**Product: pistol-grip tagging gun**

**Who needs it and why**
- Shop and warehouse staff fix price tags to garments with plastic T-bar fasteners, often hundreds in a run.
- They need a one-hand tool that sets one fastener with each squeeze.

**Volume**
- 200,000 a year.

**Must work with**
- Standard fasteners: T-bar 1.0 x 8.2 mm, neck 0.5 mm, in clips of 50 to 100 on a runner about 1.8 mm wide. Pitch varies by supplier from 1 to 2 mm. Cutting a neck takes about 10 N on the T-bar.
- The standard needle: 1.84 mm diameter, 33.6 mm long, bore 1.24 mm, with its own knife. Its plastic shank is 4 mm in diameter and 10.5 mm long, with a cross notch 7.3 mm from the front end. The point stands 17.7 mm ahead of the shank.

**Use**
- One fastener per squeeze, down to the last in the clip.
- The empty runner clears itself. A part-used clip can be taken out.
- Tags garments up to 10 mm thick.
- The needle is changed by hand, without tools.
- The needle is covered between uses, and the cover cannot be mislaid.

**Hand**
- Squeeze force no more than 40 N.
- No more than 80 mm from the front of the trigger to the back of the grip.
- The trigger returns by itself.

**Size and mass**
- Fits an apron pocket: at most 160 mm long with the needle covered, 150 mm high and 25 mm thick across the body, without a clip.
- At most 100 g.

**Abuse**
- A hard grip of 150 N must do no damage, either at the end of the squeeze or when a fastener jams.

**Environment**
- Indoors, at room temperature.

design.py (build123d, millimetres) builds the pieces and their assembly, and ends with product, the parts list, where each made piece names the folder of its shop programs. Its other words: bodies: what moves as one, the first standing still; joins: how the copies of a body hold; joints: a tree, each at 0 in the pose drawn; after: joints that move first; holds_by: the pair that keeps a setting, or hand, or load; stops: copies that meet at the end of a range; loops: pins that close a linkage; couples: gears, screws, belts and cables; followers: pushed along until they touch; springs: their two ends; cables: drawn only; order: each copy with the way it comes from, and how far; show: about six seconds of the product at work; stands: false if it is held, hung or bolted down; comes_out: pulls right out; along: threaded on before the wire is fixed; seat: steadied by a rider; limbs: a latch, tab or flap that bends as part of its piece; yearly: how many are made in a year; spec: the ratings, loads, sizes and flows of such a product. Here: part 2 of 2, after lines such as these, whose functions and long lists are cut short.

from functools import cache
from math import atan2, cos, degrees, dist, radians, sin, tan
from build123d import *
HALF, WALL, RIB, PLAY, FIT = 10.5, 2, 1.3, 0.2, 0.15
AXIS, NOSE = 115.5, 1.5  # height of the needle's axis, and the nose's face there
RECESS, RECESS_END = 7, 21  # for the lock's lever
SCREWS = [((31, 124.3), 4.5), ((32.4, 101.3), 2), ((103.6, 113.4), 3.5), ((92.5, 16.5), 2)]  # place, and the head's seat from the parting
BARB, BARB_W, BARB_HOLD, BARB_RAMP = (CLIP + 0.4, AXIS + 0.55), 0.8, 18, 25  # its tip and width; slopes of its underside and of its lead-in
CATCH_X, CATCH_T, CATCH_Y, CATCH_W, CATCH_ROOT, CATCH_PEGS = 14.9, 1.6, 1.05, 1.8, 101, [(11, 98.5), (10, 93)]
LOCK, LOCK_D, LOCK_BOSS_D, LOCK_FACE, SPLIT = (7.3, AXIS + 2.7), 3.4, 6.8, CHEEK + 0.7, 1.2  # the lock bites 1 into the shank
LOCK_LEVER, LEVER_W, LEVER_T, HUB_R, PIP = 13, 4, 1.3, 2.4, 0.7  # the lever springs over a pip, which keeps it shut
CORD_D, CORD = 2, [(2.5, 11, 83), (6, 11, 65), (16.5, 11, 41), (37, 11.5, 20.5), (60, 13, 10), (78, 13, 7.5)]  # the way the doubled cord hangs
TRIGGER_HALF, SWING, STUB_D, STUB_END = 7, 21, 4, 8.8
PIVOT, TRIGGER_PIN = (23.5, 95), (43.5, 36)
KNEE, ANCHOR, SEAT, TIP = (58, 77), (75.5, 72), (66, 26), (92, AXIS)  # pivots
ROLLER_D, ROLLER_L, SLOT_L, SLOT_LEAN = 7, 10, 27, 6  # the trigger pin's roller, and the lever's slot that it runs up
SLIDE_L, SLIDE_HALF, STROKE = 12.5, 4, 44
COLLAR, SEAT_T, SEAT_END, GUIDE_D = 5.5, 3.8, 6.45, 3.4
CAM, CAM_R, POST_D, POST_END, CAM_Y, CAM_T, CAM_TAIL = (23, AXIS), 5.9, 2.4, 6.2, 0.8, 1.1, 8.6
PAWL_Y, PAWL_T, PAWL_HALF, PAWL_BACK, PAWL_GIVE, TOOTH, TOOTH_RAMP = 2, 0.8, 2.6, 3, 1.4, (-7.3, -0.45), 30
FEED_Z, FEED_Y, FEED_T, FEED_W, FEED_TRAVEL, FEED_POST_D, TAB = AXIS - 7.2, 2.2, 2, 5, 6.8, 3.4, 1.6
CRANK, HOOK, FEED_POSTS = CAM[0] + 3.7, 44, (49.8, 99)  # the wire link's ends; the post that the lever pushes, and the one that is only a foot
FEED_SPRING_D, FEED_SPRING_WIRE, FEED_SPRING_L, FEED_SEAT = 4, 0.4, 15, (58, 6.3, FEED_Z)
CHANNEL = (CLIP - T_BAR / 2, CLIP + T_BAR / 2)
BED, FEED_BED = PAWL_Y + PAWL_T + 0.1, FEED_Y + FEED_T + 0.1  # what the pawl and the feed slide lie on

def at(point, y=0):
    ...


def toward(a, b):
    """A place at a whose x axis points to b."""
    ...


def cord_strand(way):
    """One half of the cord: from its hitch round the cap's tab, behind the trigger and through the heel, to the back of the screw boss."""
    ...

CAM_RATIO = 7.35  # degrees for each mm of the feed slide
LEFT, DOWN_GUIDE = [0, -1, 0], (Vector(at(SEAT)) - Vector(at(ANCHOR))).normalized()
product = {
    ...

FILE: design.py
    "joints": [
        {"name": "squeeze", "type": "hinge", "on": "frame", "moves": "trigger", "at": at(PIVOT), "axis": [0, -1, 0], "range": [0, SWING]},
        {"name": "roller", "type": "hinge", "on": "trigger", "moves": "roller", "at": at(TRIGGER_PIN), "axis": [0, -1, 0]},
        {"name": "link", "type": "hinge", "on": "frame", "moves": "link", "at": at(ANCHOR), "axis": [0, -1, 0]},
        {"name": "lever", "type": "hinge", "on": "link", "moves": "lever", "at": at(KNEE), "axis": [0, -1, 0]},
        {"name": "eject", "type": "slide", "on": "frame", "moves": "ejector", "at": at(TIP), "axis": [-1, 0, 0]},
        {"name": "seat", "type": "hinge", "on": "trigger", "moves": "seat", "at": at(SEAT), "axis": [0, -1, 0]},
        {"name": "guide", "type": "slide", "on": "seat", "moves": "guide", "at": at(SEAT), "axis": DOWN_GUIDE},
        {"name": "feed", "type": "slide", "on": "frame", "moves": "feed slide", "at": [HOOK, FEED_Y + 1, FEED_Z], "axis": [-1, 0, 0], "range": [0, FEED_TRAVEL]},
        {"name": "cam", "type": "hinge", "on": "frame", "moves": "cam", "at": at(CAM, CAM_Y + CAM_T / 2), "axis": [0, 1, 0], "range": [0, CAM_RATIO * FEED_TRAVEL]},
        {"name": "pawl", "type": "slide", "on": "cam", "moves": "pawl", "at": at(CAM, PAWL_Y + PAWL_T / 2), "axis": [1, 0, 0], "range": [0, PAWL_GIVE]},
        {"name": "lock", "type": "hinge", "on": "frame", "moves": "lock", "at": at(LOCK), "axis": [0, -1, 0], "range": [0, 180], "holds_by": ["Needle lock-1", "Right shell-1"],
         "after": {"cap": 26, "lock lever": 4}},  # the pip's slope lifts the lever as it is turned
        {"name": "needle", "type": "slide", "on": "frame", "moves": "needle", "at": [5, 0, AXIS], "axis": [-1, 0, 0], "range": [0, 16], "comes_out": True, "after": {"cap": 26, "lock lever": 4, "lock": 180}},
        {"name": "cap", "type": "slide", "on": "needle", "moves": "cap", "at": [-11, 0, AXIS], "axis": [-1, 0, 0], "range": [0, 26], "comes_out": True, "holds_by": ["Needle cap-1", "Needle-1"]}],
    "loops": [{"between": ["lever", "ejector"], "at": at(TIP), "axis": [0, 1, 0]},
              {"between": ["lever", "roller"], "type": "slot", "at": at(TRIGGER_PIN), "axis": [0, 1, 0], "along": [sin(radians(SLOT_LEAN)), 0, cos(radians(SLOT_LEAN))]},
              {"between": ["guide", "frame"], "at": at(ANCHOR), "axis": [0, 1, 0]}],
    "limbs": [{"name": "lock lever", "of": "Needle lock-1", "box": [[HUB_R, RECESS, -HUB_R], [LOCK_LEVER + 1, HALF, HUB_R]],
               "at": [HUB_R, RECESS + 0.1 + LEVER_T / 2, 0], "axis": [0, 0, 1], "range": [0, 4]},
              {"name": "catch", "of": "Clip catch-1", "box": [[CHANNEL[0], 0, CATCH_ROOT + 1], [BARB[0] + 1, BED, BARB[1] + 3]],
               "at": [CATCH_X - CATCH_T / 2, CATCH_Y + CATCH_W / 2, CATCH_ROOT + 1], "axis": [0, -1, 0], "range": [0, 2.4]}],
    "followers": [{"joint": "feed", "between": ["Feed slide-1", "Drive lever-1"], "toward": -1}],
    "couples": [{"follows": "cam", "drive": "feed", "ratio": CAM_RATIO, "between": ["Feed cam-1", "Feed link-1"]}],
    "stops": [*[{"joint": "squeeze", "at": end, "between": [copy, shell]} for end, copy in ((0, "Ejector slide-1"), (SWING, "Trigger-1")) for shell in ("Right shell-1", "Left shell-1")],
              *[{"joint": "feed", "at": end, "between": ["Feed slide-1", "Right shell-1"]} for end in (0, FEED_TRAVEL)],
              *[{"joint": "pawl", "at": end, "between": ["Feed pawl-1", "Feed cam-1"]} for end in (0, PAWL_GIVE)],
              *[{"joint": "lock", "at": end, "between": ["Needle lock-1", "Right shell-1"]} for end in (0, 180)]],
    "springs": [{"copy": "Return spring-1", "from": ["guide", (toward(ANCHOR, SEAT) * Pos(X=COLLAR)).position], "to": ["seat", (toward(SEAT, ANCHOR) * Pos(X=SEAT_T / 2)).position]},
                {"copy": "Feed spring-1", "from": ["frame", FEED_SEAT], "to": ["feed slide", Vector(FEED_SEAT) + Vector(FEED_SPRING_L, 0, 0)]},
                {"copy": "Pawl spring-1", "from": ["pawl", [CAM[0] + PAWL_BACK, PAWL_Y + PAWL_T / 2, AXIS]], "to": ["cam", [CAM[0] + CAM_TAIL, PAWL_Y + PAWL_T / 2, AXIS]]}],
    "cables": [{"d": CORD_D, "finish": "black fabric", "through": cord_strand(way)} for way in (-1, 1)],
    "order": [
        {"put": ["Right shell-1"]},
        {"put": ["Feed spring-1"], "from": LEFT, "travel": 15},
        {"put": ["Feed link-1"], "from": LEFT, "travel": 15},
        {"put": ["Feed slide-1"], "from": LEFT, "travel": 15},
        {"group": "pawl", "steps": [{"put": ["Feed pawl-1"]}, {"put": ["Pawl spring-1"], "from": [1, 0, 0], "travel": 8}]},
        {"group": "cam", "steps": [{"put": ["Feed cam-1"]}, {"put": ["@pawl"], "from": [0, 1, 0], "travel": 8}]},
        {"put": ["@cam"], "from": LEFT, "travel": 15},
        {"put": ["Clip catch-1"], "path": [[0, -1.6, 0], [0, 0, -2], [0, -12, 0]]},  # its head goes up behind the nose block, then its foot onto the pegs
        {"group": "ejector", "steps": [{"put": ["Ejector rod-1"]}, {"put": ["Ejector slide-1"], "from": [1, 0, 0], "travel": 10}]},  # moulded on
        {"group": "spring", "steps": [{"put": ["Guide rod-1"]}, {"put": ["Return spring-1"], "from": DOWN_GUIDE, "travel": 50}, {"put": ["Swivel seat-1"], "from": DOWN_GUIDE, "travel": 8}]},
        {"group": "trigger", "steps": [{"put": ["Trigger-1"]}, {"put": ["@spring"], "from": [1, 0, 0], "travel": 20}]},
        {"group": "drive", "steps": [
            {"put": ["Drive lever-1"]},
            {"put": ["Idler link-1"], "from": [1, 0, 0], "travel": 25},
            {"put": ["Short pin-1"], "from": LEFT, "travel": 12},
            {"put": ["@ejector"], "from": [0, 0, 1], "travel": 12},
            {"put": ["Short pin-2"], "from": LEFT, "travel": 12},
            {"put": ["Roller-1"], "from": LEFT, "travel": 12},
            {"put": ["@trigger"], "from": [0, 0, -1], "travel": 75},
            {"put": ["Long pin-1"], "from": LEFT, "travel": 18}]},
        {"put": ["@drive"], "from": LEFT, "travel": 25},
        {"put": ["Anchor pin-1"], "from": LEFT, "travel": 20},
        {"put": ["Left shell-1"], "from": LEFT, "travel": 20},
        {"put": [f"Screw-{k + 1}" for k in range(len(SCREWS))], "from": LEFT, "travel": 20},
        {"put": ["Needle-1", "Needle shank-1"], "from": [-1, 0, 0], "travel": 18},
        {"put": ["Needle lock-1"], "from": [0, 1, 0], "travel": 18},  # in the factory it goes in before the needle, open, and is then turned shut
        {"put": ["Needle cap-1"], "from": [-1, 0, 0], "travel": 24}],
    "show": [{"move": {"cap": 26}, "seconds": 0.7},
             *[{"move": {"squeeze": SWING}, "seconds": 1.2}, {"move": {"squeeze": 0}, "seconds": 1.1}] * 2,
             {"move": {"cap": 0}, "seconds": 0.7}],
    "stands": False,
    "spec": {"size": [None, None, 130], "grams": 80, "work": [{"drive": "squeeze", "by": "hand", "out": "eject", "travel": STROKE, "newtons": 10}],
             "loads": [{"joint": "squeeze", "newtons": 150}]},
}
